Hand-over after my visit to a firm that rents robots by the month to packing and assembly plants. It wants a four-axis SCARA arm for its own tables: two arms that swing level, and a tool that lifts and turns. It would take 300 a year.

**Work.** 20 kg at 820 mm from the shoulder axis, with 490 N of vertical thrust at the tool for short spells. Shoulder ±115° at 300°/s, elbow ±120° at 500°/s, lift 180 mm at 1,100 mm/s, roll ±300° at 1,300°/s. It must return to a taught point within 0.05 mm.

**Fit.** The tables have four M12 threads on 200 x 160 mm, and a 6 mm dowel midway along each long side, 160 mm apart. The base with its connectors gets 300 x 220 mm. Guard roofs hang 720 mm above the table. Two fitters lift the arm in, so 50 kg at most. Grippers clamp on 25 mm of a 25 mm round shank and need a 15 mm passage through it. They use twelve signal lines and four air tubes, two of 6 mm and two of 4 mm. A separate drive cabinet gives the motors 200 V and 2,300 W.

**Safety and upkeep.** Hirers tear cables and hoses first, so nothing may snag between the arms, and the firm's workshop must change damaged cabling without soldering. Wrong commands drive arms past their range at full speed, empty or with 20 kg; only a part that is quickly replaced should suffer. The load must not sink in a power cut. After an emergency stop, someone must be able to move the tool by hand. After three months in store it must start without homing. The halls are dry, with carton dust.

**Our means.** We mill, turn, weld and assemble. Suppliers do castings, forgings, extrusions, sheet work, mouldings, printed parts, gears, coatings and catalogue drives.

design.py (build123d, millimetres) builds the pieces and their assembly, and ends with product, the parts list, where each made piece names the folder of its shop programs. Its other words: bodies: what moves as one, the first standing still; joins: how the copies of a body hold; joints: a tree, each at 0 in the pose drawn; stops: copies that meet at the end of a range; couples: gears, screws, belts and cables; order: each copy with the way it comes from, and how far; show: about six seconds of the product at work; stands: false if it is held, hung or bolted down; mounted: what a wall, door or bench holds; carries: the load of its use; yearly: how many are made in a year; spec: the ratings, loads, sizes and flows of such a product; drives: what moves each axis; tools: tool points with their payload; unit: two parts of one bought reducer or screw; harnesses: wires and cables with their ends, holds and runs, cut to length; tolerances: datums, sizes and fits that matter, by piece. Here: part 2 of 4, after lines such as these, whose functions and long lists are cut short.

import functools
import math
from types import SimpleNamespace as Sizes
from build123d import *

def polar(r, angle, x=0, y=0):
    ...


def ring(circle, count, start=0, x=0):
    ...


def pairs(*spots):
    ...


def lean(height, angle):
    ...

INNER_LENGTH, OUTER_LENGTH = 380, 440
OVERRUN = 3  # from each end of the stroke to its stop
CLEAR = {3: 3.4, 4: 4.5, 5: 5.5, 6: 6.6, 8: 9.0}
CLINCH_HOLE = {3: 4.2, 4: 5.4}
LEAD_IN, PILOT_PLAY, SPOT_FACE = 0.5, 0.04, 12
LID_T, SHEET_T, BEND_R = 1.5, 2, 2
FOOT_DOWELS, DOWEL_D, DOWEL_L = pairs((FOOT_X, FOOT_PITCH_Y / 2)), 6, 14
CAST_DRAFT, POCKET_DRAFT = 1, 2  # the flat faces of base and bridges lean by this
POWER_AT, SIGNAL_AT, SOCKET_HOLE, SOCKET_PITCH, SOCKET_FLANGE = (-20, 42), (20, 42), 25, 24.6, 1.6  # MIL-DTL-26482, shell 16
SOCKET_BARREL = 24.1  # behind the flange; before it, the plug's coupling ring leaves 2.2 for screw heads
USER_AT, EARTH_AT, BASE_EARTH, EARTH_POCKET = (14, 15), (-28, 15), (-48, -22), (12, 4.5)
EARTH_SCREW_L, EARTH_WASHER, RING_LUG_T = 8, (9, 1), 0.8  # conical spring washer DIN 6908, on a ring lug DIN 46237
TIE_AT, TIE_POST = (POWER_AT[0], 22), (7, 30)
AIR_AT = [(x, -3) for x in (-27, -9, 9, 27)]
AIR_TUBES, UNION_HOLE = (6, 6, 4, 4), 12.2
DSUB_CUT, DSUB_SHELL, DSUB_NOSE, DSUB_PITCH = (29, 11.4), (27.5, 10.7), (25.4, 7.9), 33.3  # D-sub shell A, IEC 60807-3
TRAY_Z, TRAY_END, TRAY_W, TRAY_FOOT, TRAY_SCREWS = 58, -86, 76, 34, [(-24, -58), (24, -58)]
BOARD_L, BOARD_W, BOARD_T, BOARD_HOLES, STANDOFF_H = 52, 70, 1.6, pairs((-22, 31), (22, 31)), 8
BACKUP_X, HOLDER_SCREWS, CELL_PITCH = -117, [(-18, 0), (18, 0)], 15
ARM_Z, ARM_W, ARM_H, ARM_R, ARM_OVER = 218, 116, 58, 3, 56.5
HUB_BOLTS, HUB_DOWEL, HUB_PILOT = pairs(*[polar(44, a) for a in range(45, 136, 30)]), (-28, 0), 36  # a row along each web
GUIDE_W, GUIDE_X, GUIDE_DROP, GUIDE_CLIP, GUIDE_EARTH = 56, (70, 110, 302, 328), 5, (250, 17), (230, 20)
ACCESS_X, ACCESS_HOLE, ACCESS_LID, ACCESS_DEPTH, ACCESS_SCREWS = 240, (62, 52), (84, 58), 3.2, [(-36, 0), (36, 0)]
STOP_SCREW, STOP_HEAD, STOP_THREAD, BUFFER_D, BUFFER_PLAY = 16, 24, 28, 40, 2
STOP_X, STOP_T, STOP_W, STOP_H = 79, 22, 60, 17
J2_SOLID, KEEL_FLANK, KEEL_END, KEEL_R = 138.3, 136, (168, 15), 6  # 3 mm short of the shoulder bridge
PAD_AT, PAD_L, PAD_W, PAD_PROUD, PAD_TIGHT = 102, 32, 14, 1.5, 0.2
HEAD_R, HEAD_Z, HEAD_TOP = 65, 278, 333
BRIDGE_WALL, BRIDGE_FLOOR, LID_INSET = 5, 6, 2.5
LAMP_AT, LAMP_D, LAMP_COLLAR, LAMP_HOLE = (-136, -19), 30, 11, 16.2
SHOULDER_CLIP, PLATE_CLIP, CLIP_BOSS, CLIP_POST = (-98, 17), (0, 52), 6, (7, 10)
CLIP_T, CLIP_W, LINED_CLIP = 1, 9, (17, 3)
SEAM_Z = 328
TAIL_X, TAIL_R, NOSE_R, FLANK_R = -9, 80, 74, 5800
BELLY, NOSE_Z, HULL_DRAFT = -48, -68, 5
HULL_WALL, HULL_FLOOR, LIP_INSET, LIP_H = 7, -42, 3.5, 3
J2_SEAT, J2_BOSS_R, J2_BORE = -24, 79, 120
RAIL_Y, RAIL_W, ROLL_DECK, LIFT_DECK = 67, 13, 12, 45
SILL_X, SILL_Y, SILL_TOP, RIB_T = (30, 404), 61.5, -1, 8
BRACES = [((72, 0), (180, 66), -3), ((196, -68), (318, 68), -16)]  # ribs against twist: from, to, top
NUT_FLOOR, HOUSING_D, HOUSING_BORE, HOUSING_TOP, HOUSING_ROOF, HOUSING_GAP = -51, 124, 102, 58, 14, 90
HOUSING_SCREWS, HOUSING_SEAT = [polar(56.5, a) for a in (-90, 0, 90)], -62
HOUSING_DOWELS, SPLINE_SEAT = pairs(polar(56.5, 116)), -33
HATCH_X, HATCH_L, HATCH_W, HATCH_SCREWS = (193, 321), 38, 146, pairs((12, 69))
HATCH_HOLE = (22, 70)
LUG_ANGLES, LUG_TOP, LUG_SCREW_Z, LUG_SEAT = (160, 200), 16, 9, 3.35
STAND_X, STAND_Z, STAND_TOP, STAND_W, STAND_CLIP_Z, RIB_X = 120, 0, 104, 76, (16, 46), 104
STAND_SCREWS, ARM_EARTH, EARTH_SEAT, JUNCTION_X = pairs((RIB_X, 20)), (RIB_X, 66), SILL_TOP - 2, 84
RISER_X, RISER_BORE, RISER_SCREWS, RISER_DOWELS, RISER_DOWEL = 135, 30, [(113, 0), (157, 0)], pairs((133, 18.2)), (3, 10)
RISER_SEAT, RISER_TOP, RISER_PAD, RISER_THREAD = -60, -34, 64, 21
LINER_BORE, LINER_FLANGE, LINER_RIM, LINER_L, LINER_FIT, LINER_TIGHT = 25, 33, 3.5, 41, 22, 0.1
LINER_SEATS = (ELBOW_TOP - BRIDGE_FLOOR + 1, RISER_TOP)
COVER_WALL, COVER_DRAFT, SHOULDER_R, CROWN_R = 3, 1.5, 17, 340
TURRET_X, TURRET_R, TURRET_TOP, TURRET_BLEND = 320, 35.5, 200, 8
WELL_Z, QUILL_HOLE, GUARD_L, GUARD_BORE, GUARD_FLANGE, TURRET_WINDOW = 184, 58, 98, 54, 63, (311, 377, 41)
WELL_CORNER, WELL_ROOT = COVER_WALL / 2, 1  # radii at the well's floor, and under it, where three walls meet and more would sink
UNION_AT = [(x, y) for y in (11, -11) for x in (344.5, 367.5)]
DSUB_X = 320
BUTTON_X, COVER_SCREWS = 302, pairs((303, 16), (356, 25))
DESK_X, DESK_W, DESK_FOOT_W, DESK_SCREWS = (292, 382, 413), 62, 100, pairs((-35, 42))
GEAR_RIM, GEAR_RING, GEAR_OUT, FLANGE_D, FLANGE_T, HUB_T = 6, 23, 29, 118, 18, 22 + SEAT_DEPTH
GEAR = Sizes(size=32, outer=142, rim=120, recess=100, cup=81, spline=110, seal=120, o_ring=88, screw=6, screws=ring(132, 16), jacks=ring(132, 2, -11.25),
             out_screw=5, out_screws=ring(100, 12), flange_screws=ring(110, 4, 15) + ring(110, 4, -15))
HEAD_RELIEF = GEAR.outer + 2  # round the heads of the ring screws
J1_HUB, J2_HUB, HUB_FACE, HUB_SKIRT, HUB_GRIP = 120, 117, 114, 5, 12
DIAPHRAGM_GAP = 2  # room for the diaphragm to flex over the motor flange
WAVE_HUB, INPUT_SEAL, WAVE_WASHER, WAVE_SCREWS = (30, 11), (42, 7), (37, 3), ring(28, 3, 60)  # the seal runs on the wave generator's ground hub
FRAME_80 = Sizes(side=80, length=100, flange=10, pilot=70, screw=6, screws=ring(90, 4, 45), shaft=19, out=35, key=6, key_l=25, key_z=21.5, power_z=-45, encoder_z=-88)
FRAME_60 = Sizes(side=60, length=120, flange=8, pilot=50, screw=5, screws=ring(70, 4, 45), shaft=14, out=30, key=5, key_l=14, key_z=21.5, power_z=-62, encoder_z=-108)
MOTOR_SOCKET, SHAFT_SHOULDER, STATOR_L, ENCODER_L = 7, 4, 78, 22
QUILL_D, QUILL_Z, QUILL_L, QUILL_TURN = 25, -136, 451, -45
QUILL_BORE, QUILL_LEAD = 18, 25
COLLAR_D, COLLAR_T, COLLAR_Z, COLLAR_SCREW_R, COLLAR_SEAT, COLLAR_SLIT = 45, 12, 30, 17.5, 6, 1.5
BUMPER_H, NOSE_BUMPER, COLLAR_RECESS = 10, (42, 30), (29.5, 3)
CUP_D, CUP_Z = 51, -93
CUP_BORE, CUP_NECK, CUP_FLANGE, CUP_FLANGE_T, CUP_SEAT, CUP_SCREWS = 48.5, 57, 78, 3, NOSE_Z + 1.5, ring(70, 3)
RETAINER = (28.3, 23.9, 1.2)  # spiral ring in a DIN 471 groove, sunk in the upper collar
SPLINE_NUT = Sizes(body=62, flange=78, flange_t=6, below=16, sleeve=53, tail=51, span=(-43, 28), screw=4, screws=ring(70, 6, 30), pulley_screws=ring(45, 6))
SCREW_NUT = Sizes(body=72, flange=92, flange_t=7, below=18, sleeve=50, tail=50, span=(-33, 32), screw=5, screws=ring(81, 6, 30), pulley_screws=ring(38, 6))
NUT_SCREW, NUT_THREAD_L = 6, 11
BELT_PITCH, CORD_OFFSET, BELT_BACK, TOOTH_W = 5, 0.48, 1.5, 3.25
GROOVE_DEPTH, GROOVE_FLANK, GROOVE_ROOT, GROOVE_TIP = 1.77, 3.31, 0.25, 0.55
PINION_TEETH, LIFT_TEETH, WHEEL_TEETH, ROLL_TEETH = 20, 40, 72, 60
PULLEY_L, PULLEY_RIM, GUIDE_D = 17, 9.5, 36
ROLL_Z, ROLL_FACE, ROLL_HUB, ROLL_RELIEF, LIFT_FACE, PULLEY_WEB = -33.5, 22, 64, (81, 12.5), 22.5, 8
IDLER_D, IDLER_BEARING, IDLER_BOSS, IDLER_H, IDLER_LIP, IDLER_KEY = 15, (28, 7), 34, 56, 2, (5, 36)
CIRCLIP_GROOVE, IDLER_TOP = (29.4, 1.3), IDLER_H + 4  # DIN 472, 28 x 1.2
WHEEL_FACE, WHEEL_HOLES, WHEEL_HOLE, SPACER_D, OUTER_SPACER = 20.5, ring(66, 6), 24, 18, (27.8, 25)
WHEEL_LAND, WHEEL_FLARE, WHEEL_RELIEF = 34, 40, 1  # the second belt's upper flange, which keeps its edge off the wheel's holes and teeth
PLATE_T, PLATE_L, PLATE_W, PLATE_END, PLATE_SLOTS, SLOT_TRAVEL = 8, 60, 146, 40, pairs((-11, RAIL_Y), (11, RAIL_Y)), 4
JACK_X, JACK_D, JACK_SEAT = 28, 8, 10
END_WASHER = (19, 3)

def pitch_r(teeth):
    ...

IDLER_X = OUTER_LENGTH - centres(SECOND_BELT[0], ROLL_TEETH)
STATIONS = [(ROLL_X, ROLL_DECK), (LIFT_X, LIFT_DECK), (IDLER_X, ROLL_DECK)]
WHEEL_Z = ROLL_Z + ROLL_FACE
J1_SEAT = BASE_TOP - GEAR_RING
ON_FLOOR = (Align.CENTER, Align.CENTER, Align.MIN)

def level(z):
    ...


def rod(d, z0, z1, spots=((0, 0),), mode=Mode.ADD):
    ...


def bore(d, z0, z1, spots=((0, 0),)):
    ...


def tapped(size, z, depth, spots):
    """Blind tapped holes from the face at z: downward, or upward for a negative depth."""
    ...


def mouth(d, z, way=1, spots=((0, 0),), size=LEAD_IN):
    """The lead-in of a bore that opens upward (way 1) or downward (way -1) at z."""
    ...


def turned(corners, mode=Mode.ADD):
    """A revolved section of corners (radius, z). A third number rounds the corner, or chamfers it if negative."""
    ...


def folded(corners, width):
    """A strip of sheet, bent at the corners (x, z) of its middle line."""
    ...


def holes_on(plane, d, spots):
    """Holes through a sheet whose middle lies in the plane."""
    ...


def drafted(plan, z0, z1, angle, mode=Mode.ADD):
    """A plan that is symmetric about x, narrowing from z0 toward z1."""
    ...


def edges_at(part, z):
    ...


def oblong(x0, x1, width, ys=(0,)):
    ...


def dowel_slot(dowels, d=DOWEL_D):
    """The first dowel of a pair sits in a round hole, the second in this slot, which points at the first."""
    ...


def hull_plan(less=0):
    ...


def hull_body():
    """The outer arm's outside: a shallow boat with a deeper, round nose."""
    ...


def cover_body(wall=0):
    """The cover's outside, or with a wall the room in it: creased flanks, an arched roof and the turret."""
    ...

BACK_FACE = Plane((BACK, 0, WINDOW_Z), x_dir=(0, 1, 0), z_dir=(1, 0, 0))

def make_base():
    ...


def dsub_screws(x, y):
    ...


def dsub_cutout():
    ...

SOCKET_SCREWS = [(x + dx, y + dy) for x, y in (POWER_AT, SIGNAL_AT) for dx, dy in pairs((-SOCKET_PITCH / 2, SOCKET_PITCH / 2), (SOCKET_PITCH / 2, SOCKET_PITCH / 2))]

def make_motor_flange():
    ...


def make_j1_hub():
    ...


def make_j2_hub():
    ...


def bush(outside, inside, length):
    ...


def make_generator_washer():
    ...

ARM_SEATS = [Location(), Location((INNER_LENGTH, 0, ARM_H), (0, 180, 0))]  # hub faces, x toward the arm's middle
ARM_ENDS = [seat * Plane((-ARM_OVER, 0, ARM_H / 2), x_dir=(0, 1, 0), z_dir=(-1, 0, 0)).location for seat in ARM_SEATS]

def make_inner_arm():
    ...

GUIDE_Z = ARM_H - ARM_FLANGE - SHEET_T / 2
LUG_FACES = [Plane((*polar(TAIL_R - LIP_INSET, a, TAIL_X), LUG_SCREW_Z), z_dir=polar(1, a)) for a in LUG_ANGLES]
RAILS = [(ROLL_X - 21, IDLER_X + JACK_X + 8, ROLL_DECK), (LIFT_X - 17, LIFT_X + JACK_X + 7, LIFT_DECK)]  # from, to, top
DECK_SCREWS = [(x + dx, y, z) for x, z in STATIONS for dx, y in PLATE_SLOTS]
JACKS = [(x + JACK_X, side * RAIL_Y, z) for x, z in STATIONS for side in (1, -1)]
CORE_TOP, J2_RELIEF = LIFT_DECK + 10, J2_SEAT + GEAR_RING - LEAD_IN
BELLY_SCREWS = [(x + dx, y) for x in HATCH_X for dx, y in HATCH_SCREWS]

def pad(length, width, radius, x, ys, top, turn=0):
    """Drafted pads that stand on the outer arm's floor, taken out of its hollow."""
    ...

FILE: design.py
def outer_arm_room(stock=0):
    """The hollow of the hull, which leaves the lip, gear boss, sills, braces, motor rails and cover lugs"""
    with BuildPart(mode=Mode.PRIVATE) as room:
        drafted(hull_plan(HULL_WALL), LIP_H, HULL_FLOOR, 3)
        fillet(edges_at(room, HULL_FLOOR), 3)
        with Locations((0, 0, BELLY)):
            Cone(J2_BOSS_R + 2, J2_BOSS_R, CORE_TOP, rotation=(0, 0, 180), align=ON_FLOOR, mode=Mode.SUBTRACT)
            Box(2 * TAIL_R, 2 * TAIL_R, CORE_TOP, align=(Align.MAX, Align.CENTER, Align.MIN), mode=Mode.SUBTRACT)
        rod(3 * OUTER_LENGTH, LIP_H, LIP_H + CORE_TOP)
        pad(RISER_PAD, 44, 18, RISER_X, [0], RISER_TOP + 2)
        pad(17, 17, 8, RIB_X, [y for x, y in STAND_SCREWS], STAND_Z + stock)
        pad(SILL_X[1] - SILL_X[0], 40 + 2 * lean(SILL_TOP - HULL_FLOOR, CAST_DRAFT * 1.5), 3, sum(SILL_X) / 2, [side * (SILL_Y + 20) for side in (1, -1)], SILL_TOP)
        for (x0, y0), (x1, y1), top in BRACES:
            for side in (1, -1):
                pad(math.hypot(x1 - x0, y1 - y0), RIB_T, 2, (x0 + x1) / 2, [side * (y0 + y1) / 2], top, side * math.degrees(math.atan2(y1 - y0, x1 - x0)))
        for x0, x1, top in RAILS:
            spread = lean(top - HULL_FLOOR, CAST_DRAFT * 1.5)
            pad(x1 - x0 + 2 * spread, 40 + 2 * spread, 3, (x0 + x1) / 2, [side * (RAIL_Y - RAIL_W / 2 + 20) for side in (1, -1)], top + stock)
        for face, turn in zip(LUG_FACES, LUG_ANGLES):
            pad(24, 20, 4, face.origin.X, [face.origin.Y], LUG_TOP, turn)
    return room.part


def hatch_plan():
    with BuildSketch(mode=Mode.PRIVATE) as plan:
        with Locations(*[(x, 0) for x in HATCH_X]):
            RectangleRounded(*HATCH_HOLE, 9)
    return plan.sketch


KEEL_H = BELLY - RISER_SEAT
KEEL_FACES = [Rot(0, 0, side * (180 - J2_SOLID)) * Pos(0, -side * ARM_W / 2) for side in (1, -1)]  # the inner arm's side, when it has come to a stop
PAD_BEDS = [face * Pos(PAD_AT, side * (PAD_PROUD - PAD_W / 2)) for face, side in zip(KEEL_FACES, (1, -1))]


def keel_plan():
    """Under the outer arm: the seat of the elbow bridge, and J2's solid stop"""
    prow, (x, y, z) = ARM_W / 2 / math.sin(math.radians(J2_SOLID)), (KEEL_FACES[0] * Pos(KEEL_FLANK, 0)).position
    with BuildSketch(mode=Mode.PRIVATE) as plan:
        Polygon((prow, 0), (x, -y), *pairs(KEEL_END)[::-1], (x, y), align=None)
        fillet(plan.vertices(), KEEL_R)
    return plan.sketch


def pad_plan(beds=(Location(),), less=0):
    with BuildSketch(mode=Mode.PRIVATE) as plan, Locations(*beds):
        SlotOverall(PAD_L - less, PAD_W - less)
    return plan.sketch


def make_elbow_buffer():  # urethane of 95 Shore A; its pocket is undercut, and the bridge's post closes it from below
    with BuildPart() as buffer:
        extrude(pad_plan(), KEEL_H)
    return buffer.part


def make_outer_arm():
    with BuildPart() as arm:
        add(hull_body())
        extrude(level(RISER_SEAT) * keel_plan(), KEEL_H)
        extrude(level(RISER_SEAT) * pad_plan(PAD_BEDS, PAD_TIGHT), KEEL_H, mode=Mode.SUBTRACT)
        drafted(hull_plan(LIP_INSET), 0, CORE_TOP, POCKET_DRAFT)
        add(outer_arm_room(), mode=Mode.SUBTRACT)
        bore(J2_BORE, BELLY, J2_SEAT)
        bore(GEAR.outer, J2_SEAT, LIP_H)
        bore(HEAD_RELIEF, J2_RELIEF, LUG_TOP + 1)
        mouth(GEAR.outer, J2_RELIEF)
        tapped(GEAR.screw, J2_SEAT, 14, GEAR.screws)
        with Locations((RISER_X, 0)):
            bore(RISER_BORE, RISER_SEAT, LINER_SEATS[1])
            bore(LINER_FLANGE + 0.5, LINER_SEATS[1], LIP_H)
        bore(RISER_DOWEL[0], RISER_SEAT, RISER_SEAT + RISER_DOWEL[1] / 2 + 1, RISER_DOWELS)
        bore(CLEAR[6], RISER_SEAT, RISER_TOP, RISER_SCREWS)
        bore(SPOT_FACE, RISER_TOP, RISER_TOP + 3, RISER_SCREWS)
        tapped(4, STAND_Z, 10, STAND_SCREWS)
        bore(SPOT_FACE, EARTH_SEAT, SILL_TOP, [ARM_EARTH])
        tapped(4, EARTH_SEAT, 10, [ARM_EARTH])
        for deck in (ROLL_DECK, LIFT_DECK):
            tapped(5, deck, 13, [(x, y) for x, y, z in DECK_SCREWS if z == deck])
            bore(JACK_D, deck, deck - JACK_SEAT - 1, [(x, y) for x, y, z in JACKS if z == deck])
        with Locations((OUTER_LENGTH, 0)):
            bore(HOUSING_D, NUT_FLOOR, HULL_FLOOR + 5)
            rod(SPLINE_NUT.flange, NUT_FLOOR, SPLINE_SEAT)
            bore(SPLINE_NUT.body, NOSE_Z, SPLINE_SEAT)
            mouth(SPLINE_NUT.body, SPLINE_SEAT)
            tapped(SPLINE_NUT.screw, SPLINE_SEAT, 11.5, SPLINE_NUT.screws)
            bore(CUP_FLANGE + 1, NOSE_Z, CUP_SEAT)
            tapped(4, CUP_SEAT, -9, CUP_SCREWS)
            bore(CLEAR[5], NOSE_Z, NUT_FLOOR, HOUSING_SCREWS)
            bore(10, NOSE_Z, HOUSING_SEAT, HOUSING_SCREWS)
            bore(DOWEL_D, NUT_FLOOR, NUT_FLOOR - DOWEL_L / 2 - 1, HOUSING_DOWELS)
        extrude(level(BELLY) * hatch_plan(), HULL_FLOOR - BELLY, mode=Mode.SUBTRACT)
        tapped(3, BELLY, -8, BELLY_SCREWS)
        with Locations(*LUG_FACES):
            tapped(4, 0, 8, [(0, 0)])
    return arm.part


def make_belt_hatch():
    with BuildPart() as hatch:
        with BuildSketch():
            RectangleRounded(HATCH_L, HATCH_W, 2)
        extrude(amount=SHEET_T)
        bore(CLEAR[3], 0, SHEET_T, HATCH_SCREWS)
    return hatch.part


def clip_eye(size, band=CLIP_T):
    """The middle of a P-clip's loop, from the face under its screw."""
    return 0, -size / 2 - band - 5, size / 2 + band


STAND_FACES = [Plane((STAND_X, clip_eye(*LINED_CLIP)[1], z), x_dir=(0, 0, 1), z_dir=(1, 0, 0)) for z in STAND_CLIP_Z]
STAND_LINE = [(RIB_X - 9, STAND_Z + SHEET_T / 2), (STAND_X, STAND_Z + SHEET_T / 2), (STAND_X, STAND_TOP - SHEET_T / 2), (JUNCTION_X - 30, STAND_TOP - SHEET_T / 2)]


def make_harness_stand():
    with BuildPart() as stand:
        folded(STAND_LINE, STAND_W)
        holes_on(level(STAND_Z + SHEET_T / 2), CLEAR[4], STAND_SCREWS)
        holes_on(level(STAND_TOP - SHEET_T / 2), 9, STAND_SCREWS)
        holes_on(Plane((JUNCTION_X, 0, STAND_TOP - SHEET_T / 2)), CLINCH_HOLE[3], BOARD_HOLES)
        for face in STAND_FACES:
            holes_on(face, CLINCH_HOLE[4], [(0, 0)])
    return stand.part


def turret_window():
    x0, x1, width = TURRET_WINDOW
    with BuildSketch(mode=Mode.PRIVATE) as plan:
        with Locations(((x0 + x1) / 2, 0)):
            RectangleRounded(x1 - x0, width, 3.5)
    return plan.sketch


def turret_well(sections, corner):
    """The recess in the turret, rounded at its floor. Each section is a height, and its width over the turret's."""
    with BuildPart(mode=Mode.PRIVATE) as well:
        loft([level(z) * oblong(TURRET_X, OUTER_LENGTH, 2 * TURRET_R + more) for z, more in sections], ruled=True)
        fillet(edges_at(well, sections[0][0]), corner)
    return well.part


@functools.cache
def cover_outside():
    with BuildPart(mode=Mode.PRIVATE) as outside:
        add(cover_body())
        add(turret_well(((WELL_Z, -5), (TURRET_TOP + 1, -4)), WELL_CORNER), mode=Mode.SUBTRACT)
    return outside.part


@functools.cache
def cover_room():
    with BuildPart(mode=Mode.PRIVATE) as room:
        add(cover_body(COVER_WALL))
        add(turret_well(((WELL_Z - COVER_WALL, 1), (TURRET_TOP + 20, 2.5)), WELL_CORNER + COVER_WALL), mode=Mode.SUBTRACT)
        fillet(room.edges(Select.NEW), WELL_ROOT)
    return room.part


def open_below(body):
    """A body's faces without its flat underside, and the edge that this leaves."""
    sole = body.faces().filter_by(GeomType.PLANE).sort_by(Axis.Z)[0]
    return [face for face in body.faces() if not face.is_same(sole)], sole.outer_wire()


def make_cover():
    (outside, outer_edge), (inside, inner_edge) = open_below(cover_outside()), open_below(cover_room())
    with BuildPart() as cover:
        add(Solid(Shell([*outside, *inside, Face(outer_edge, [inner_edge])])))
        with BuildSketch(level(WELL_Z)):
            add(turret_window())
            for d, spots in ((QUILL_HOLE, [(OUTER_LENGTH, 0)]), (14, [(BUTTON_X, 0)]), (CLEAR[4], COVER_SCREWS)):
                with Locations(*spots):
                    Circle(d / 2)
        extrude(amount=-COVER_WALL, mode=Mode.SUBTRACT)
        with Locations(*LUG_FACES):
            bore(CLEAR[4], -1, 2 * COVER_WALL)
    return cover.part


GUARD_R, GUARD_TOP, GUARD_LIP = QUILL_HOLE / 2 - 0.15, QUILL_Z + QUILL_L + OVERRUN - WELL_Z, 0.8  # as high as the upper collar ever gets; the rim is rounded for the tool hoses
GUARD_SECTION = [(GUARD_R, GUARD_TOP, GUARD_LIP), (GUARD_R, 1.5), (GUARD_FLANGE / 2, 1.5, -LEAD_IN), (GUARD_FLANGE / 2, 0), (GUARD_R, 0), (GUARD_R, -GUARD_L, -LEAD_IN),
                 (GUARD_BORE / 2, -GUARD_L), (GUARD_BORE / 2, GUARD_TOP, GUARD_LIP)]


def make_quill_guard():  # turned from tube; keeps fingers from the belts, and from under the upper collar
    with BuildPart() as guard:
        turned(GUARD_SECTION)
    return guard.part


DESK_Z = WELL_Z - COVER_WALL
DESK_LINE = [(DESK_X[0], DESK_Z - SHEET_T / 2), (DESK_X[1], DESK_Z - SHEET_T / 2), (DESK_X[1], HOUSING_TOP + SHEET_T / 2), (DESK_X[2], HOUSING_TOP + SHEET_T / 2)]


def make_user_panel():
    with BuildPart() as panel:
        folded(DESK_LINE, DESK_FOOT_W)
        with BuildSketch(Plane.YZ):
            half = [(DESK_FOOT_W / 2, HOUSING_TOP), (DESK_FOOT_W / 2, HOUSING_TOP + 20), (DESK_W / 2, HOUSING_TOP + 65), (DESK_W / 2, DESK_Z)]
            Polygon(*half, *[(-y, z) for y, z in half[::-1]], align=None)
        extrude(amount=OUTER_LENGTH, mode=Mode.INTERSECT)
        foot, top = Plane((OUTER_LENGTH, 0, HOUSING_TOP + SHEET_T / 2)), level(DESK_Z - SHEET_T / 2)
        holes_on(foot, SCREW_NUT.flange + 3, [(0, 0)])
        holes_on(foot, CLEAR[4], DESK_SCREWS)
        holes_on(top, UNION_HOLE, UNION_AT)
        holes_on(top, CLINCH_HOLE[4], COVER_SCREWS)
        holes_on(top, 7.2, [(BUTTON_X, 0)])
        with BuildSketch(top), Locations((DSUB_X, 0)):
            add(dsub_cutout(), rotation=90)
        extrude(amount=SHEET_T, both=True, mode=Mode.SUBTRACT)
    return panel.part


# ---------------------------------------------------------------- lift and roll

HOUSING_SECTION = [(HOUSING_D / 2 - 0.5, NUT_FLOOR, -LEAD_IN), (HOUSING_D / 2 - 0.5, HOUSING_TOP, -LEAD_IN), (SCREW_NUT.body / 2, HOUSING_TOP, -LEAD_IN),
                   (SCREW_NUT.body / 2, HOUSING_TOP - HOUSING_ROOF), (HOUSING_BORE / 2, HOUSING_TOP - HOUSING_ROOF), (HOUSING_BORE / 2, NUT_FLOOR, -LEAD_IN)]


def belt_gate():
    """The opening for both belts, seen from the elbow: x across, y up."""
    with BuildSketch(mode=Mode.PRIVATE) as plan:
        with Locations((0, HOUSING_TOP - HOUSING_ROOF - 2)):
            RectangleRounded(HOUSING_GAP, HOUSING_TOP - NUT_FLOOR, 12, align=(Align.CENTER, Align.MAX))
    return plan.sketch


def make_nut_housing():
    with BuildPart() as housing:
        turned(HOUSING_SECTION)
        extrude(Plane.YZ * belt_gate(), -HOUSING_D, mode=Mode.SUBTRACT)
        tapped(5, NUT_FLOOR, -16, HOUSING_SCREWS)
        bore(DOWEL_D, NUT_FLOOR, NUT_FLOOR + DOWEL_L / 2 + 1, HOUSING_DOWELS[:1])
        extrude(level(NUT_FLOOR) * dowel_slot(HOUSING_DOWELS), DOWEL_L / 2 + 1, mode=Mode.SUBTRACT)
        bore(SCREW_NUT.screw, HOUSING_TOP - HOUSING_ROOF, HOUSING_TOP, SCREW_NUT.screws)
        tapped(4, HOUSING_TOP, 10, DESK_SCREWS)
    return housing.part


def tip_r(teeth):
    return pitch_r(teeth) - CORD_OFFSET

@functools.cache
def toothed_plan(teeth):
    """The section of S5M pulley bar. Each flank of a groove is an arc about the far corner of the belt's tooth, on the pitch line."""
    tip, root = tip_r(teeth), tip_r(teeth) - GROOVE_DEPTH
    with BuildSketch(mode=Mode.PRIVATE) as groove:
        with Locations((root, 0)):
            Rectangle(BELT_PITCH, BELT_PITCH, align=(Align.MIN, Align.CENTER))
        for centre in pairs((pitch_r(teeth), TOOTH_W / 2)):
            with Locations(centre):
                Circle(GROOVE_FLANK, mode=Mode.INTERSECT)
        fillet(groove.vertices().group_by(Axis.X)[0], GROOVE_ROOT)
    with BuildSketch(mode=Mode.PRIVATE) as notched:
        Circle(tip)
        add(groove.sketch, mode=Mode.SUBTRACT)
        fillet(notched.vertices().group_by(Axis.X)[-1], GROOVE_TIP)
    *gap, rim = notched.edges().sort_by(SortBy.LENGTH)
    lip, step = math.degrees(math.asin(abs((rim @ 0).Y) / tip)), 360 / teeth
    land = Edge.make_circle(tip, Plane.XY, lip, step - lip)
    return Face(Wire([edge.rotate(Axis.Z, k * step) for k in range(teeth) for edge in (*gap, land)]))


def toothed(teeth, z0, z1):
    extrude(level(z0) * toothed_plan(teeth), z1 - z0, dir=(0, 0, 1))


def keyway(shaft, key, z0, z1):
    """DIN 6885 keyway in a hub."""
    with Locations((0, 0, z0)):
        Box(shaft / 2 + key / 2 - 0.2, key, z1 - z0, align=(Align.MIN, Align.CENTER, Align.MIN), mode=Mode.SUBTRACT)


def key_plane(shaft, key, z):
    return Plane((shaft / 2 - key / 2 - 0.5, 0, z), x_dir=(0, 0, 1), z_dir=(1, 0, 0))


def key_seat(shaft, key, length, z):
    """DIN 6885 seat in a shaft."""
    with BuildSketch(key_plane(shaft, key, z), mode=Mode.PRIVATE) as seat:
        SlotOverall(length, key)
    extrude(seat.sketch, key, mode=Mode.SUBTRACT)


def pinion(shaft, key, length):
    with BuildPart() as pulley:
        toothed(PINION_TEETH, 0, length)
        bore(shaft, 0, length)
        mouth(shaft, 0, -1)
        keyway(shaft, key, 0, length)
    return pulley.part


def make_motor_pulley():
    return pinion(FRAME_60.shaft, FRAME_60.key, PULLEY_L)


def make_intermediate_pinion():
    return pinion(IDLER_D, IDLER_KEY[0], ROLL_FACE)


def make_pulley_flange():  # between a motor's shoulder and its pinion
    return bush(GUIDE_D, FRAME_60.shaft + 0.05, PULLEY_RIM)


def make_guide_washer():  # the lower flange of each pinion
    return bush(GUIDE_D, CLEAR[5], END_WASHER[1])


def make_end_washer():
    return bush(END_WASHER[0], CLEAR[5], END_WASHER[1])


SPLINE_END, SCREW_END = SPLINE_SEAT + SPLINE_NUT.span[1], HOUSING_TOP + SCREW_NUT.span[0]
ROLL_CUP, LIFT_CUP, WEB_BORE = SPLINE_END - ROLL_Z, LIFT_FACE - PULLEY_WEB, QUILL_D + 2


def pulley_hollow(nut, cup):
    """From the cup's mouth to the web; the roll pulley reaches down over its nut's flange and screws."""
    d, depth = ROLL_RELIEF
    entry = [(d / 2, -cup, -LEAD_IN), (d / 2, depth - cup), (nut.sleeve / 2, depth - cup, -LEAD_IN)] if nut is SPLINE_NUT else [(nut.sleeve / 2, -cup, -LEAD_IN)]
    return [(entry[0][0] + 2, -cup), *entry, (nut.sleeve / 2, 0), (WEB_BORE / 2, 0), (WEB_BORE / 2, PULLEY_WEB)]


def nut_pulley(teeth, nut, cup, face):
    """z = 0 is the nut's end face; the cup centres on the nut's sleeve."""
    with BuildPart() as pulley:
        toothed(teeth, -cup, face - cup)
        if nut is SPLINE_NUT:
            rod(ROLL_HUB, face - cup, PULLEY_WEB)
        turned([*pulley_hollow(nut, cup), (0, PULLEY_WEB), (0, -cup - 1)], Mode.SUBTRACT)
        bore(CLEAR[NUT_SCREW], 0, PULLEY_WEB, nut.pulley_screws)
    return pulley.part


def make_roll_pulley():
    return nut_pulley(ROLL_TEETH, SPLINE_NUT, ROLL_CUP, ROLL_FACE)


def make_lift_pulley():
    return nut_pulley(LIFT_TEETH, SCREW_NUT, LIFT_CUP, LIFT_FACE)


WHEEL_L, SPACER_L = ROLL_DECK + IDLER_LIP - WHEEL_Z, IDLER_H - IDLER_LIP - 2 * IDLER_BEARING[1]
WHEEL_HUB = [(SPACER_D / 2, WHEEL_L), (SPACER_D / 2, WHEEL_L - 1), (SPACER_D / 2 + 2.5, WHEEL_L - 1), (SPACER_D / 2 + 2.5, WHEEL_FACE)]
WHEEL_FLANGE = [(WHEEL_LAND / 2, 0), (WHEEL_FLARE / 2, WHEEL_RELIEF)]


def make_intermediate_pulley():
    with BuildPart() as wheel:
        toothed(WHEEL_TEETH, WHEEL_RELIEF, WHEEL_FACE)
        turned([*WHEEL_FLANGE, (0, WHEEL_RELIEF), (0, 0)])
        turned([*WHEEL_HUB, (0, WHEEL_FACE), (0, WHEEL_L)])
        bore(IDLER_D, 0, WHEEL_L)
        mouth(IDLER_D, 0, -1)
        bore(WHEEL_HOLE, 0, WHEEL_FACE, WHEEL_HOLES)
        keyway(IDLER_D, IDLER_KEY[0], 0, WHEEL_L)
    return wheel.part


IDLER_L, IDLER_FOOT = ROLL_DECK + IDLER_H - 0.5 - WHEEL_Z, -ROLL_FACE
IDLER_SECTION = [(0, IDLER_L), (IDLER_D / 2, IDLER_L, -LEAD_IN), (IDLER_D / 2, IDLER_FOOT, -LEAD_IN), (0, IDLER_FOOT)]


def make_intermediate_shaft():  # one key drives pulley and pinion
    with BuildPart() as shaft:
        turned(IDLER_SECTION)
        key_seat(IDLER_D, *IDLER_KEY, 0)
        tapped(5, IDLER_L, 11, [(0, 0)])
        tapped(5, IDLER_FOOT, -11, [(0, 0)])
    return shaft.part


def make_bearing_spacer():
    return bush(SPACER_D, IDLER_D + 0.25, SPACER_L)


def make_outer_spacer():
    return bush(*OUTER_SPACER, SPACER_L)


def plate_plan(waist):
    """A plate across both rails, as wide as the waist in its middle."""
    with BuildSketch(mode=Mode.PRIVATE) as plan:
        Rectangle(PLATE_END, PLATE_W)
        if waist > PLATE_END:
            quarter = [(waist / 2, waist / 2), (PLATE_END / 2, waist - PLATE_END / 2)]
            half = quarter + [(-x, y) for x, y in quarter[::-1]]
            Polygon(*half, *[(-x, -y) for x, y in half], align=None)
        fillet(plan.vertices().filter_by(lambda v: abs(v.Y) > RAIL_Y), 2)
        if waist > PLATE_END:
            fillet(plan.vertices().filter_by(lambda v: abs(v.Y) < RAIL_Y), 10)
    return plan.sketch


def slot_plan():
    with BuildSketch(mode=Mode.PRIVATE) as plan:
        with Locations(*PLATE_SLOTS):
            SlotCenterToCenter(SLOT_TRAVEL, CLEAR[5])
    return plan.sketch


def make_motor_plate():
    with BuildPart() as plate:
        extrude(plate_plan(PLATE_L), PLATE_T)
        extrude(slot_plan(), PLATE_T, mode=Mode.SUBTRACT)
        bore(FRAME_60.pilot, 0, PLATE_T)
        mouth(FRAME_60.pilot, PLATE_T)
        bore(FRAME_60.screw, 0, PLATE_T, FRAME_60.screws)
        bore(4, 0, PLATE_T, [PLATE_CLIP])
    return plate.part


def make_bearing_housing():
    with BuildPart() as housing:
        extrude(plate_plan(PLATE_END), PLATE_T)
        extrude(slot_plan(), PLATE_T, mode=Mode.SUBTRACT)
        rod(IDLER_BOSS, 0, IDLER_TOP)
        bore(IDLER_BEARING[0], IDLER_LIP, IDLER_TOP)
        bore(CIRCLIP_GROOVE[0], IDLER_H, IDLER_H + CIRCLIP_GROOVE[1])
        bore(IDLER_BEARING[0] - 3, 0, IDLER_LIP)
        mouth(IDLER_BEARING[0], IDLER_TOP)
    return housing.part


JACK_Z, JACK_H = 5, 10
JACK_SECTION = [(0, -JACK_SEAT), (JACK_D / 2 + 0.02, -JACK_SEAT, -LEAD_IN), (JACK_D / 2 + 0.02, JACK_H), (0, JACK_H)]


def make_tension_post():
    with BuildPart() as post:
        turned(JACK_SECTION)
        with Locations(Plane((0, 0, JACK_Z), z_dir=(1, 0, 0))):
            bore(4, -JACK_D, JACK_D)
    return post.part


COLLAR_SCREW = Plane((COLLAR_SEAT, COLLAR_SCREW_R, COLLAR_T / 2), z_dir=(1, 0, 0))
COLLAR_SECTION = [(COLLAR_D / 2, COLLAR_T, -1), (COLLAR_D / 2, 0, -1), (QUILL_D / 2, 0, -LEAD_IN),
                  (QUILL_D / 2, COLLAR_T - COLLAR_RECESS[1]), (COLLAR_RECESS[0] / 2, COLLAR_T - COLLAR_RECESS[1]), (COLLAR_RECESS[0] / 2, COLLAR_T)]


def make_stop_collar():
    with BuildPart() as collar:
        turned(COLLAR_SECTION)
        Box(COLLAR_SLIT, COLLAR_D, COLLAR_T, align=(Align.CENTER, Align.MIN, Align.MIN), mode=Mode.SUBTRACT)
        with Locations(COLLAR_SCREW):
            bore(9, 0, COLLAR_D)
            bore(CLEAR[5], 0, -COLLAR_SEAT)
            bore(5, 0, -COLLAR_D)
    return collar.part


BUMPER_Z = QUILL_Z + COLLAR_Z + COLLAR_T + OVERRUN


def cup_section():
    """From the pilot down the outside to the skirt, then up the inside: the bumper's seat, the web, and room for the spline nut's tail."""
    pilot, under, seat = (SPLINE_NUT.body - PILOT_PLAY) / 2, CUP_SEAT - CUP_FLANGE_T, BUMPER_Z + BUMPER_H
    room, floor, nest = (SPLINE_NUT.tail + 1.5) / 2, SPLINE_SEAT + SPLINE_NUT.span[0] - 1, NOSE_BUMPER[0] / 2 + 0.1
    return [(pilot, CUP_SEAT + 3, -LEAD_IN), (pilot, CUP_SEAT), (CUP_FLANGE / 2, CUP_SEAT), (CUP_FLANGE / 2, under), (CUP_NECK / 2, under), (CUP_NECK / 2, floor - 1.5), (CUP_D / 2, floor - 3), (CUP_D / 2, CUP_Z),
            (CUP_BORE / 2, CUP_Z, -LEAD_IN), (CUP_BORE / 2, seat - 2), (nest, seat - 2), (nest, seat), (WEB_BORE / 2, seat), (WEB_BORE / 2, floor), (room, floor), (room, CUP_SEAT + 3, -LEAD_IN)]


def make_nose_cup():  # its bumper stops the rising quill, and leads the blow past the spline nut into the casting
    with BuildPart() as cup:
        turned(cup_section())
        bore(CLEAR[4], CUP_SEAT - CUP_FLANGE_T, CUP_SEAT, CUP_SCREWS)
    return cup.part


# ---------------------------------------------------------------- standard parts

def hexagon(across, z0, z1, mode=Mode.ADD):
    with BuildSketch(level(z0), mode=Mode.PRIVATE) as plan:
        RegularPolygon(across / 2, 6, major_radius=False)
    extrude(plan.sketch, z1 - z0, mode=mode)


@functools.cache
def cap_screw(d, length):
    """ISO 4762"""
    head, key = {3: (5.5, 2.5), 4: (7, 3), 5: (8.5, 4), 6: (10, 5), 8: (13, 6), 16: (STOP_HEAD, 14)}[d]
    with BuildPart() as screw:
        turned([(0, -length), (d / 2, -length, -d / 10), (d / 2, 0), (head / 2, 0), (head / 2, d, -d / 12), (0, d)])
        hexagon(key, 0.45 * d, d, Mode.SUBTRACT)
    return screw.part


@functools.cache
def button_screw(d, length):
    """ISO 7380"""
    with BuildPart() as screw:
        with BuildSketch(Plane.XZ):
            with BuildLine():
                Polyline((0.4 * d, 0.55 * d), (0, 0.55 * d), (0, -length), (d / 2, -length), (d / 2, 0), (0.95 * d, 0), (0.95 * d, 0.08 * d))
                RadiusArc((0.4 * d, 0.55 * d), (0.95 * d, 0.08 * d), d)
            make_face()
        revolve(axis=Axis.Z)
        hexagon((d + 1) / 2, 0.2 * d, d, Mode.SUBTRACT)
    return screw.part


def earth_screw():
    """A button head M4 with a captive conical spring washer: 1.3 high when free, pressed flat as it sits"""
    with BuildPart() as screw:
        rod(EARTH_WASHER[0], 0, EARTH_WASHER[1])
        with Locations((0, 0, EARTH_WASHER[1])):
            add(button_screw(4, EARTH_SCREW_L))
    return screw.part


def countersunk_screw(d, length):
    """ISO 10642"""
    with BuildPart() as screw:
        turned([(0, -length), (d / 2, -length), (d / 2, -0.62 * d), (1.12 * d, 0), (0, 0)])
        hexagon((d + 1) / 2, -0.4 * d, 0, Mode.SUBTRACT)
    return screw.part


@functools.cache
def hex_screw(d, length, across, height):
    """ISO 4017 bolts and D-sub jack screws."""
    with BuildPart() as screw:
        hexagon(across, 0, height)
        rod(d, -length, 0)
    return screw.part


def clip_post():
    with BuildPart() as post:
        add(hex_screw(4, 6, *CLIP_POST))
        bore(4, CLIP_POST[1] - 7.5, CLIP_POST[1])
    return post.part


def tie_post():
    with BuildPart() as post:
        hexagon(TIE_POST[0], 0, TIE_POST[1])
        bore(4, 0, TIE_POST[1])
    return post.part


@functools.cache
def p_clip(size, band=CLIP_T):
    with BuildPart() as clip:
        with Locations((0, CLIP_W / 2, 0)):
            Box(CLIP_W, CLIP_W / 2 - clip_eye(size, band)[1], 2 * CLIP_T, align=(Align.CENTER, Align.MAX, Align.MIN))
        with Locations(Plane(clip_eye(size, band), z_dir=(1, 0, 0))):
            rod(size + 2 * band, -CLIP_W / 2, CLIP_W / 2)
            bore(size, -CLIP_W, CLIP_W)
        bore(CLEAR[4], 0, 2 * CLIP_T)
    return clip.part


def circlip():
    with BuildPart() as clip:
        rod(CIRCLIP_GROOVE[0], 0, 1.2)
        bore(IDLER_BEARING[0] - 3, 0, 1.2)
        Box(CIRCLIP_GROOVE[0], 6, 3, align=(Align.MIN, Align.CENTER, Align.CENTER), mode=Mode.SUBTRACT)
    return clip.part


def retainer():
    with BuildPart() as coil:
        add(bush(*RETAINER))
        Box(QUILL_D, 2, 3, align=(Align.MAX, Align.CENTER, Align.CENTER), mode=Mode.SUBTRACT)
    return coil.part


@functools.cache
def panel_nut(d, across):
    with BuildPart() as nut:
        hexagon(across, -3, 0)
        bore(d, -3, 0)
    return nut.part


@functools.cache
def clinch_nut(d):
    with BuildPart() as nut:
        rod({3: 6.3, 4: 7.9}[d], 0, d / 2)
        rod(CLINCH_HOLE[d], -0.9, 0)
        bore(d, -1, d)
    return nut.part


def plain_nut():
    """ISO 4032 M3"""
    with BuildPart() as nut:
        hexagon(5.5, 0, 2.4)
        bore(3, 0, 2.4)
    return nut.part


def o_ring(inside, cord=1.5):
    with BuildPart() as seal:
        Torus((inside + cord) / 2, cord / 2)
    return seal.part


def dowel(d=DOWEL_D, length=DOWEL_L):
    with BuildPart() as pin:
        turned([(0, 0), (d / 2, 0, -d / 12), (d / 2, length, -d / 12), (0, length)])
    return pin.part


def parallel_key(size, length):
    with BuildPart() as key:
        with BuildSketch():
            SlotOverall(length, size)
        extrude(amount=size)
    return key.part


def lip_seal(inside, outside, width):
    with BuildPart() as seal:
        turned([(inside / 2 - 0.55, 1), (inside / 2, 0), (inside / 2 + 1.2, 0), (inside / 2 + 1.6, width - 1.5), (outside / 2 - 1.2, width - 1.5), (outside / 2 - 1.2, 0), (outside / 2, 0),
                (outside / 2, width, -LEAD_IN), (inside / 2 + 0.5, width), (inside / 2, 2)])
    return seal.part



def motor_can(frame, z0, z1):
    """A length of the square case, its corners hollowed for the flange screws."""
    with BuildSketch(level(z0), mode=Mode.PRIVATE) as plan:
        RectangleRounded(frame.side, frame.side, frame.side / 10)
        with Locations(*[(x * 1.2, y * 1.2) for x, y in frame.screws]):
            RectangleRounded(frame.side * 0.33, frame.side * 0.33, frame.screw, mode=Mode.SUBTRACT)
    extrude(plan.sketch, z1 - z0)


def motor_socket(frame, z):
    with Locations((frame.side / 2, 0, z)):
        Box(2 * MOTOR_SOCKET, 20, 15)


def servo_stator(frame):
    with BuildPart() as stator:
        with BuildSketch():
            RectangleRounded(frame.side, frame.side, frame.side / 10)
        extrude(amount=-frame.flange)
        motor_can(frame, -STATOR_L, -frame.flange)
        motor_socket(frame, frame.power_z)
        rod(frame.pilot - PILOT_PLAY, 0, 3)
        bore(CLEAR[frame.screw], -frame.flange, 0, frame.screws)
        bore(frame.shaft + 3.06, -STATOR_L, 3)
        bore(frame.side * 0.55, -66, -14)
    return stator.part


def brake(frame):
    with BuildPart() as case:
        motor_can(frame, ENCODER_L - frame.length, -STATOR_L)
        bore(frame.shaft + 3.5, -frame.length, -STATOR_L)
    return case.part


def encoder(frame):
    with BuildPart() as cap:
        motor_can(frame, -frame.length, ENCODER_L - frame.length)
        chamfer(edges_at(cap, -frame.length), 2)
        motor_socket(frame, frame.encoder_z)
        bore(frame.shaft + 3.5, 12 - frame.length, 0)
    return cap.part


def servo_rotor(frame, shoulder):
    with BuildPart() as rotor:
        rod(frame.shaft + 3, 13 - frame.length, shoulder)
        rod(frame.side * 0.55 - 1, -65.9, -14.1)
        rod(frame.shaft, 0, frame.out)
        chamfer(edges_at(rotor, frame.out), LEAD_IN)
        key_seat(frame.shaft, frame.key, frame.key_l, frame.key_z)
        bore(5, frame.out - 12, frame.out)
    return rotor.part


def flexspline():
    inner, recess = GEAR.cup / 2, GEAR.recess / 2
    rim, outer = (GEAR.rim - PILOT_PLAY) / 2, (GEAR.outer - PILOT_PLAY) / 2
    with BuildPart() as hat:
        turned([(inner, 0), (recess, 0), (recess, 1.2 - GEAR_RIM), (recess + 2, 1.2 - GEAR_RIM), (recess + 2, -GEAR_RIM), (rim, -GEAR_RIM, -LEAD_IN), (rim, 0), (outer, 0),
                (outer, 3), (inner + 0.9, 3), (inner + 0.9, GEAR_OUT - 1), (inner, GEAR_OUT - 1)])
        bore(CLEAR[GEAR.screw], -GEAR_RIM, 3, GEAR.screws)
        bore(4, -GEAR_RIM, 3, GEAR.flange_screws)
    return hat.part


RACE_Z, RACE_V, RACE_TOP = 10, 1.8, 16


def outer_race():
    r = GEAR.spline / 2
    with BuildPart() as race:
        turned([(r + 0.4, 3), ((GEAR.outer - PILOT_PLAY) / 2, 3), ((GEAR.outer - PILOT_PLAY) / 2, GEAR_RING, -0.3), (GEAR.seal / 2, GEAR_RING), (GEAR.seal / 2, RACE_TOP + 1),
                (r + 0.4, RACE_TOP + 1), (r + 0.4, RACE_Z + RACE_V - 0.4), (r + RACE_V, RACE_Z), (r + 0.4, RACE_Z - RACE_V + 0.4)])
        bore(CLEAR[GEAR.screw], 0, GEAR_RING, GEAR.screws)
        bore(5, 0, GEAR_RING, GEAR.jacks)
    return race.part


def rollers():
    r, v = GEAR.spline / 2, RACE_V - 0.03
    with BuildPart() as row:
        turned([(r - v, RACE_Z), (r, RACE_Z - v), (r + v, RACE_Z), (r, RACE_Z + v)])
    return row.part


def inner_race():
    r = GEAR.spline / 2
    with BuildPart() as race:
        turned([(GEAR.cup / 2 + 2.5, 4), (r, 4), (r, RACE_Z - RACE_V), (r - RACE_V, RACE_Z), (r, RACE_Z + RACE_V), (r, RACE_TOP), (GEAR.cup / 2 + 2.5, RACE_TOP)])
        bore(GEAR.out_screw, 4, RACE_TOP, GEAR.out_screws)
    return race.part


def circular_spline():
    r, groove = (GEAR.spline - PILOT_PLAY) / 2, GEAR.o_ring / 2
    with BuildPart() as spline:
        turned([(GEAR.cup / 2 + 1, RACE_TOP), (r, RACE_TOP), (r, GEAR_OUT, -LEAD_IN), (groove + 2, GEAR_OUT), (groove + 2, GEAR_OUT - 1.2), (groove, GEAR_OUT - 1.2), (groove, GEAR_OUT), (GEAR.cup / 2 + 1, GEAR_OUT)])
        bore(CLEAR[GEAR.out_screw], 0, GEAR_OUT, GEAR.out_screws)
    return spline.part


SHAFT_END = FRAME_80.out - FLANGE_T


def wave_generator():
    r, boss = GEAR.cup / 2 - 0.05, WAVE_WASHER[0] / 2 + 0.5
    with BuildPart() as plug:
        turned([(FRAME_80.shaft / 2, -WAVE_HUB[1], -LEAD_IN), (WAVE_HUB[0] / 2, -WAVE_HUB[1], -1), (WAVE_HUB[0] / 2, 1), (boss, 1),
                (boss, 13), (r - 8, 13), (r - 8, 17), (r, 17), (r, 27, -1), (boss, 27), (boss, SHAFT_END), (FRAME_80.shaft / 2, SHAFT_END)])
        keyway(FRAME_80.shaft, FRAME_80.key, -WAVE_HUB[1], SHAFT_END)
        bore(3, SHAFT_END - 8, SHAFT_END, WAVE_SCREWS)
    return plug.part


def nut_ring(nut):
    """The flanged outer ring of a rotary nut's two-row bearing; z = 0 under the flange."""
    r = nut.sleeve / 2 + 0.1
    with BuildPart() as outer:
        turned([(r, -nut.below), ((nut.body - PILOT_PLAY) / 2, -nut.below, -LEAD_IN), ((nut.body - PILOT_PLAY) / 2, 0), (nut.flange / 2, 0), (nut.flange / 2, nut.flange_t, -LEAD_IN),
                (r, nut.flange_t), (r, 3), (r + 2, 1), (r, -1), (r, -9), (r + 2, -11), (r, -13)])
        bore(CLEAR[nut.screw], 0, nut.flange_t, nut.screws)
    return outer.part


def nut_sleeve(nut, end):
    """The turning nut, tapped for a pulley at one end."""
    r, tail, (low, high) = (nut.sleeve - PILOT_PLAY) / 2, (nut.tail - PILOT_PLAY) / 2, nut.span
    step = [(tail, -nut.below), (r, -nut.below)] if tail < r else []
    with BuildPart() as sleeve:
        turned([(QUILL_D / 2 + 0.03, low, -LEAD_IN), (tail, low, -LEAD_IN), *step, (r, -13), (r + 2.05, -11), (r, -9), (r, -1), (r + 2.05, 1), (r, 3), (r, high, -LEAD_IN), (QUILL_D / 2 + 0.03, high, -LEAD_IN)])
        bore(NUT_SCREW, nut.span[end], nut.span[end] + (-NUT_THREAD_L if end else NUT_THREAD_L), nut.pulley_screws)
        if nut is SPLINE_NUT:
            rod(SPLINE_BALL - 0.06, low + 6, high - 14, SPLINE_TRACKS)
    return sleeve.part


SPLINE_BALL, SPLINE_TRACKS = 3.2, ring(QUILL_D + 1.4, 2, 70) + ring(QUILL_D + 1.4, 2, -35)


def quill():  # its helical ball track isn't drawn
    with BuildPart() as shaft:
        turned([(QUILL_BORE / 2, 0), (QUILL_D / 2, 0, -LEAD_IN), (QUILL_D / 2, QUILL_L, -LEAD_IN), (QUILL_BORE / 2, QUILL_L)])
        bore(SPLINE_BALL, 0, QUILL_L, SPLINE_TRACKS)
        with Locations((0, 0, QUILL_L - COLLAR_RECESS[1])):
            add(bush(*RETAINER[:2], RETAINER[2] + 0.1), mode=Mode.SUBTRACT)
        with Locations((QUILL_D / 2, 0, 15)):
            Box(1.6, QUILL_D, 10, mode=Mode.SUBTRACT)
    return shaft.part


def belt(span, teeth, width):
    """An S5M belt from a pinion at the origin to a wheel along x; its teeth are drawn on the free strands only"""
    slant = math.degrees(math.asin(pitch_r(teeth - PINION_TEETH) / span))
    with BuildPart() as loop:
        with BuildSketch():
            for more, mode in ((BELT_BACK, Mode.ADD), (0, Mode.SUBTRACT)):
                small, large = tip_r(PINION_TEETH) + more, tip_r(teeth) + more
                (ax, ay), (bx, by) = polar(small, 90 + slant), polar(large, 90 + slant, span)
                with BuildLine():
                    ThreePointArc((ax, ay), (-small, 0), (ax, -ay))
                    Line((ax, -ay), (bx, -by))
                    ThreePointArc((bx, -by), (span + large, 0), (bx, by))
                    Line((bx, by), (ax, ay))
                make_face(mode=mode)
            strand = range(2 * BELT_PITCH, int(math.dist((ax, ay), (bx, by))) - 3 * BELT_PITCH, BELT_PITCH)
            with Locations(*[Location(polar(s, side * slant, ax, side * ay), 90 + side * (90 + slant)) for s in strand for side in (1, -1)]):
                Polygon((-1.6, -0.2), (1.6, -0.2), (1.3, 0.9), (0.7, GROOVE_DEPTH), (-0.7, GROOVE_DEPTH), (-1.3, 0.9), align=None)
        extrude(amount=width)
    return loop.part


def lamp_base():
    with BuildPart() as base:
        turned([(0, -11), (8, -11), (8, 0), (LAMP_D / 2, 0), (LAMP_D / 2, LAMP_COLLAR), (0, LAMP_COLLAR)])
    return base.part


def lamp_dome():
    with BuildPart() as dome:
        Sphere(LAMP_D / 2, arc_size1=0, align=ON_FLOOR)
    return dome.part


@functools.cache
def air_union(tube):
    """Push-in bulkhead union; z = 0 on the panel's outer face."""
    with BuildPart() as union:
        turned([(tube / 2, -15), (4.5, -15), (4.5, -12), (6, -12), (6, 11, 1), (4, 11), (4, 14.3), (5.5, 14.3), (5.5, 15.5, 0.5), (tube / 2, 15.5)])
        hexagon(14, 0, 4)
    return union.part


def round_socket():
    with BuildPart() as socket:
        with BuildSketch():
            RectangleRounded(31, 31, 3)
        extrude(amount=SOCKET_FLANGE)
        turned([(0, -7), (SOCKET_BARREL / 2, -7), (SOCKET_BARREL / 2, SOCKET_FLANGE), (12.7, SOCKET_FLANGE), (12.7, 13, -LEAD_IN), (10.5, 13), (10.5, 4), (0, 4)])
        bore(3.1, 0, SOCKET_FLANGE, [(x - POWER_AT[0], y - POWER_AT[1]) for x, y in SOCKET_SCREWS[:4]])
    return socket.part


@functools.cache
def dsub_socket():
    with BuildPart() as socket:
        Box(39.2, 12.5, 1, align=ON_FLOOR)
        for size, depth in ((DSUB_NOSE, 7), (DSUB_SHELL, -5)):
            with BuildSketch() as shell:
                Trapezoid(*size, 80)
                fillet(shell.vertices(), 2)
            extrude(amount=depth)
        bore(3.1, 0, 1, dsub_screws(0, 0))
    return socket.part


def dust_cap():
    """Pushed over the user socket's nose, and pulled off by its rib."""
    with BuildPart() as cap:
        for more, height, mode in ((2, 9, Mode.ADD), (-0.1, 7, Mode.SUBTRACT)):
            with BuildSketch() as shell:
                Trapezoid(*(size + more for size in DSUB_NOSE), 80)
                fillet(shell.vertices(), 2 + more / 2)
            extrude(amount=height, mode=mode)
        extrude(level(9) * oblong(-9, 9, 5), 7)
    return cap.part


def release_button():
    with BuildPart() as button:
        turned([(0, -14), (3.5, -14), (3.5, 0), (5.5, 0), (5.5, 4, -LEAD_IN), (3, 4), (3, 8, 1), (0, 8)])
    return button.part


CELL_D, CELL_L, CELL_ROWS = 14.3, 50.3, [(k - 1.5) * CELL_PITCH for k in range(4)]
CELL_BEDS = [Plane((-CELL_L / 2, y, 2 + CELL_D / 2), z_dir=(1, 0, 0)) for y in CELL_ROWS]


@functools.cache
def cell():
    with BuildPart() as can:
        rod(CELL_D, 0, CELL_L - 1.2)
        rod(5.1, 0, CELL_L)
    return can.part


def cell_holder():
    with BuildPart() as holder:
        Box(58, 63, 15, align=ON_FLOOR)
        with Locations((0, 0, 2)):
            Box(CELL_L, 3 * CELL_PITCH + CELL_D + 0.2, 15, align=ON_FLOOR, mode=Mode.SUBTRACT)
        Box(12, 62, 2 + CELL_D / 2, align=ON_FLOOR)
        with Locations(*CELL_BEDS):
            bore(CELL_D, 0, CELL_L)
        bore(3.2, 0, 2, HOLDER_SCREWS)
    return holder.part


# ---------------------------------------------------------------- places

FLIP = Rot(180, 0, 0)
INNER, OUTER = Pos(0, 0, ARM_Z), Pos(INNER_LENGTH, 0, SEAM_Z)
J1_AT, J2_AT = Pos(0, 0, J1_SEAT), OUTER * Pos(0, 0, J2_SEAT + GEAR_RING) * Rot(0, 180, 0)
J2_INPUT = J2_AT * Rot(0, 0, -45)  # so that the motor's sockets face their cables
J1_MOTOR, J2_MOTOR = J1_AT * Pos(0, 0, -FLANGE_T) * Rot(0, 0, 180), J2_INPUT * Pos(0, 0, -FLANGE_T) * Rot(0, 0, -90)
NOSE = OUTER * Pos(OUTER_LENGTH, 0, 0)
QUILL_AT = NOSE * Pos(0, 0, QUILL_Z) * Rot(0, 0, QUILL_TURN)
COLLARS = [QUILL_AT * Pos(0, 0, z) for z in (COLLAR_Z, QUILL_L - COLLAR_T)]
ROLL_PULLEY_AT, LIFT_PULLEY_AT = NOSE * Pos(0, 0, SPLINE_END) * Rot(0, 0, QUILL_TURN), NOSE * Pos(0, 0, SCREW_END) * FLIP
IDLER_AT = OUTER * Pos(IDLER_X, 0, WHEEL_Z)
WRIST_MOTORS = [OUTER * Pos(x, 0, z + PLATE_T) * Rot(0, 0, -90) * FLIP for x, z in STATIONS[:2]]
MOTOR_PULLEYS = [motor * Pos(0, 0, SHAFT_SHOULDER + PULLEY_RIM) for motor in WRIST_MOTORS]
BACK_IN, BACK_OUT = BACK_FACE.location, BACK_FACE.offset(-SHEET_T).location
DESK_TOP = OUTER * Pos(0, 0, DESK_Z)
SHELVES = [Pos(BACKUP_X, 0, TRAY_Z), OUTER * Pos(JUNCTION_X, 0, STAND_TOP) * Rot(0, 0, 180)]
HOLDER_AT = Pos(BACKUP_X, 0, TRAY_Z - SHEET_T) * FLIP
UNIONS = [[BACK_OUT * Pos(*spot) * FLIP for spot in AIR_AT], [DESK_TOP * Pos(*spot) for spot in UNION_AT]]
DSUBS = [BACK_OUT * Pos(*USER_AT) * FLIP, DESK_TOP * Pos(DSUB_X, 0) * Rot(0, 0, 90)]
MOTOR_PLATES = [OUTER * Pos(x, 0, z) * Rot(0, 0, turn) for (x, z), turn in zip(STATIONS, (180, 0))]
CLIP_POSTS = [Pos(*SHOULDER_CLIP, HEAD_Z + BRIDGE_FLOOR + CLIP_BOSS), *(plate * Pos(*PLATE_CLIP, PLATE_T) for plate in MOTOR_PLATES)]
CLIP_SEATS = [post * Pos(0, 0, CLIP_POST[1]) for post in CLIP_POSTS]
STAND_CLIPS = [OUTER * face.offset(SHEET_T / 2).location for face in STAND_FACES]
SHAFT_ENDS = [*(at * Pos(0, 0, PULLEY_L) for at in MOTOR_PULLEYS), IDLER_AT * Pos(0, 0, -ROLL_FACE) * FLIP, OUTER * Pos(IDLER_X, 0, ROLL_DECK + IDLER_H)]
BELT_DROP = PLATE_T - SHAFT_SHOULDER - PULLEY_RIM - PULLEY_L + 1
EARTHS = [BACK_IN * Pos(*EARTH_AT), OUTER * Pos(*ARM_EARTH, EARTH_SEAT), BACK_IN * Pos(*BASE_EARTH, EARTH_POCKET[1]) * FLIP, INNER * Pos(*GUIDE_EARTH, GUIDE_Z - GUIDE_DROP - SHEET_T / 2) * FLIP]
BEARING_Z = (WHEEL_L, WHEEL_L + IDLER_BEARING[1] + SPACER_L)
ARM_CLIP = INNER * Pos(*GUIDE_CLIP, GUIDE_Z - GUIDE_DROP - SHEET_T / 2) * Rot(0, 180, 0)

STOP_AT, ACCESS_AT = INNER * Pos(STOP_X, 0) * FLIP, INNER * Pos(ACCESS_X, 0, ACCESS_DEPTH) * FLIP
LINERS = [OUTER * Pos(RISER_X, 0, z) * turn for z, turn in zip(LINER_SEATS, (FLIP, Location()))]


def each(piece, frames, spots=((0, 0),), z=0, turn=Location()):
    """Copies of a piece at the spots of one frame or of several."""
    return [frame * Pos(x, y, z) * turn * piece for frame in (frames if isinstance(frames, list) else [frames]) for x, y in spots]


if __name__ == "__main__":
    gears, seats, ends = [J1_AT, J2_INPUT], [INNER * seat for seat in ARM_SEATS], [INNER * end for end in ARM_ENDS]
    assembly = Compound(children=[
        Location() * make_base(),  # Base-1
        *each(servo_stator(FRAME_80), [J1_MOTOR, J2_MOTOR]),  # Arm motor stator
        *each(servo_rotor(FRAME_80, 3), gears, z=-FLANGE_T),  # Arm motor rotor
        *each(cap_screw(6, 20), gears, FRAME_80.screws, -FLANGE_T - FRAME_80.flange, FLIP),  # Arm motor screw
        *each(lip_seal(WAVE_HUB[0], *INPUT_SEAL), gears, z=-DIAPHRAGM_GAP, turn=FLIP),  # Input seal
        *each(parallel_key(FRAME_80.key, FRAME_80.key_l), gears, z=-FLANGE_T, turn=key_plane(FRAME_80.shaft, FRAME_80.key, FRAME_80.key_z).location),  # Arm motor key
        *each(make_generator_washer(), gears, z=SHAFT_END),  # Generator washer
        *each(cap_screw(3, 8), gears, WAVE_SCREWS, SHAFT_END + WAVE_WASHER[1]),  # Generator screw
        *each(cap_screw(5, 12), gears, z=SHAFT_END + WAVE_WASHER[1]),  # Shaft end screw
        J1_AT * make_motor_flange(),  # J1 motor flange-1
        *each(cap_screw(4, 20), J1_AT, GEAR.flange_screws, -FLANGE_T, FLIP),  # J1 flange screw
        *each(o_ring(GEAR.recess), J1_AT, z=0.6 - GEAR_RIM),  # J1 flange O-ring
        J1_AT * wave_generator(),  # J1 wave generator-1
        J1_AT * flexspline(),  # J1 flexspline-1
        J1_AT * outer_race(),  # J1 bearing outer ring-1
        J1_AT * rollers(),  # J1 crossed rollers-1
        J1_AT * inner_race(),  # J1 bearing inner ring-1
        J1_AT * circular_spline(),  # J1 circular spline-1
        *each(lip_seal(GEAR.spline - PILOT_PLAY, GEAR.seal, 6), J1_AT, z=RACE_TOP + 1),  # J1 output seal
        *each(cap_screw(6, 35), J1_AT, GEAR.screws, GEAR_RING),  # J1 ring screw
        *each(o_ring(GEAR.o_ring), J1_AT, z=GEAR_OUT - 0.6),  # J1 hub O-ring
        *each(make_j1_hub(), J1_AT, z=GEAR_OUT),  # J1 hub
        *each(cap_screw(5, 35), J1_AT, GEAR.out_screws, GEAR_OUT + HUB_GRIP),  # J1 hub screw
        J2_INPUT * make_motor_flange(),  # J2 motor flange-1
        *each(o_ring(GEAR.recess), J2_AT, z=0.6 - GEAR_RIM),  # J2 flange O-ring
        J2_INPUT * wave_generator(),  # J2 wave generator-1
        J2_INPUT * flexspline(),  # J2 flexspline-1
        J2_AT * outer_race(),  # J2 bearing outer ring-1
        J2_AT * rollers(),  # J2 crossed rollers-1
        J2_AT * inner_race(),  # J2 bearing inner ring-1
        J2_AT * circular_spline(),  # J2 circular spline-1
        *each(lip_seal(GEAR.spline - PILOT_PLAY, GEAR.seal, 6), J2_AT, z=RACE_TOP + 1),  # J2 output seal
        *each(cap_screw(6, 35), J2_AT, GEAR.screws, 0, FLIP),  # J2 ring screw
        *each(cap_screw(4, 20), J2_INPUT, GEAR.flange_screws, -FLANGE_T, FLIP),  # J2 flange screw
        *each(o_ring(GEAR.o_ring), J2_AT, z=GEAR_OUT - 0.6),  # J2 hub O-ring
        *each(make_j2_hub(), J2_AT, z=GEAR_OUT),  # J2 hub
        *each(cap_screw(5, 35), J2_AT, GEAR.out_screws, GEAR_OUT + HUB_GRIP),  # J2 hub screw
        INNER * make_inner_arm(),  # Inner arm-1
        *each(dowel(), seats, [HUB_DOWEL], -DOWEL_L / 2),  # Hub dowel
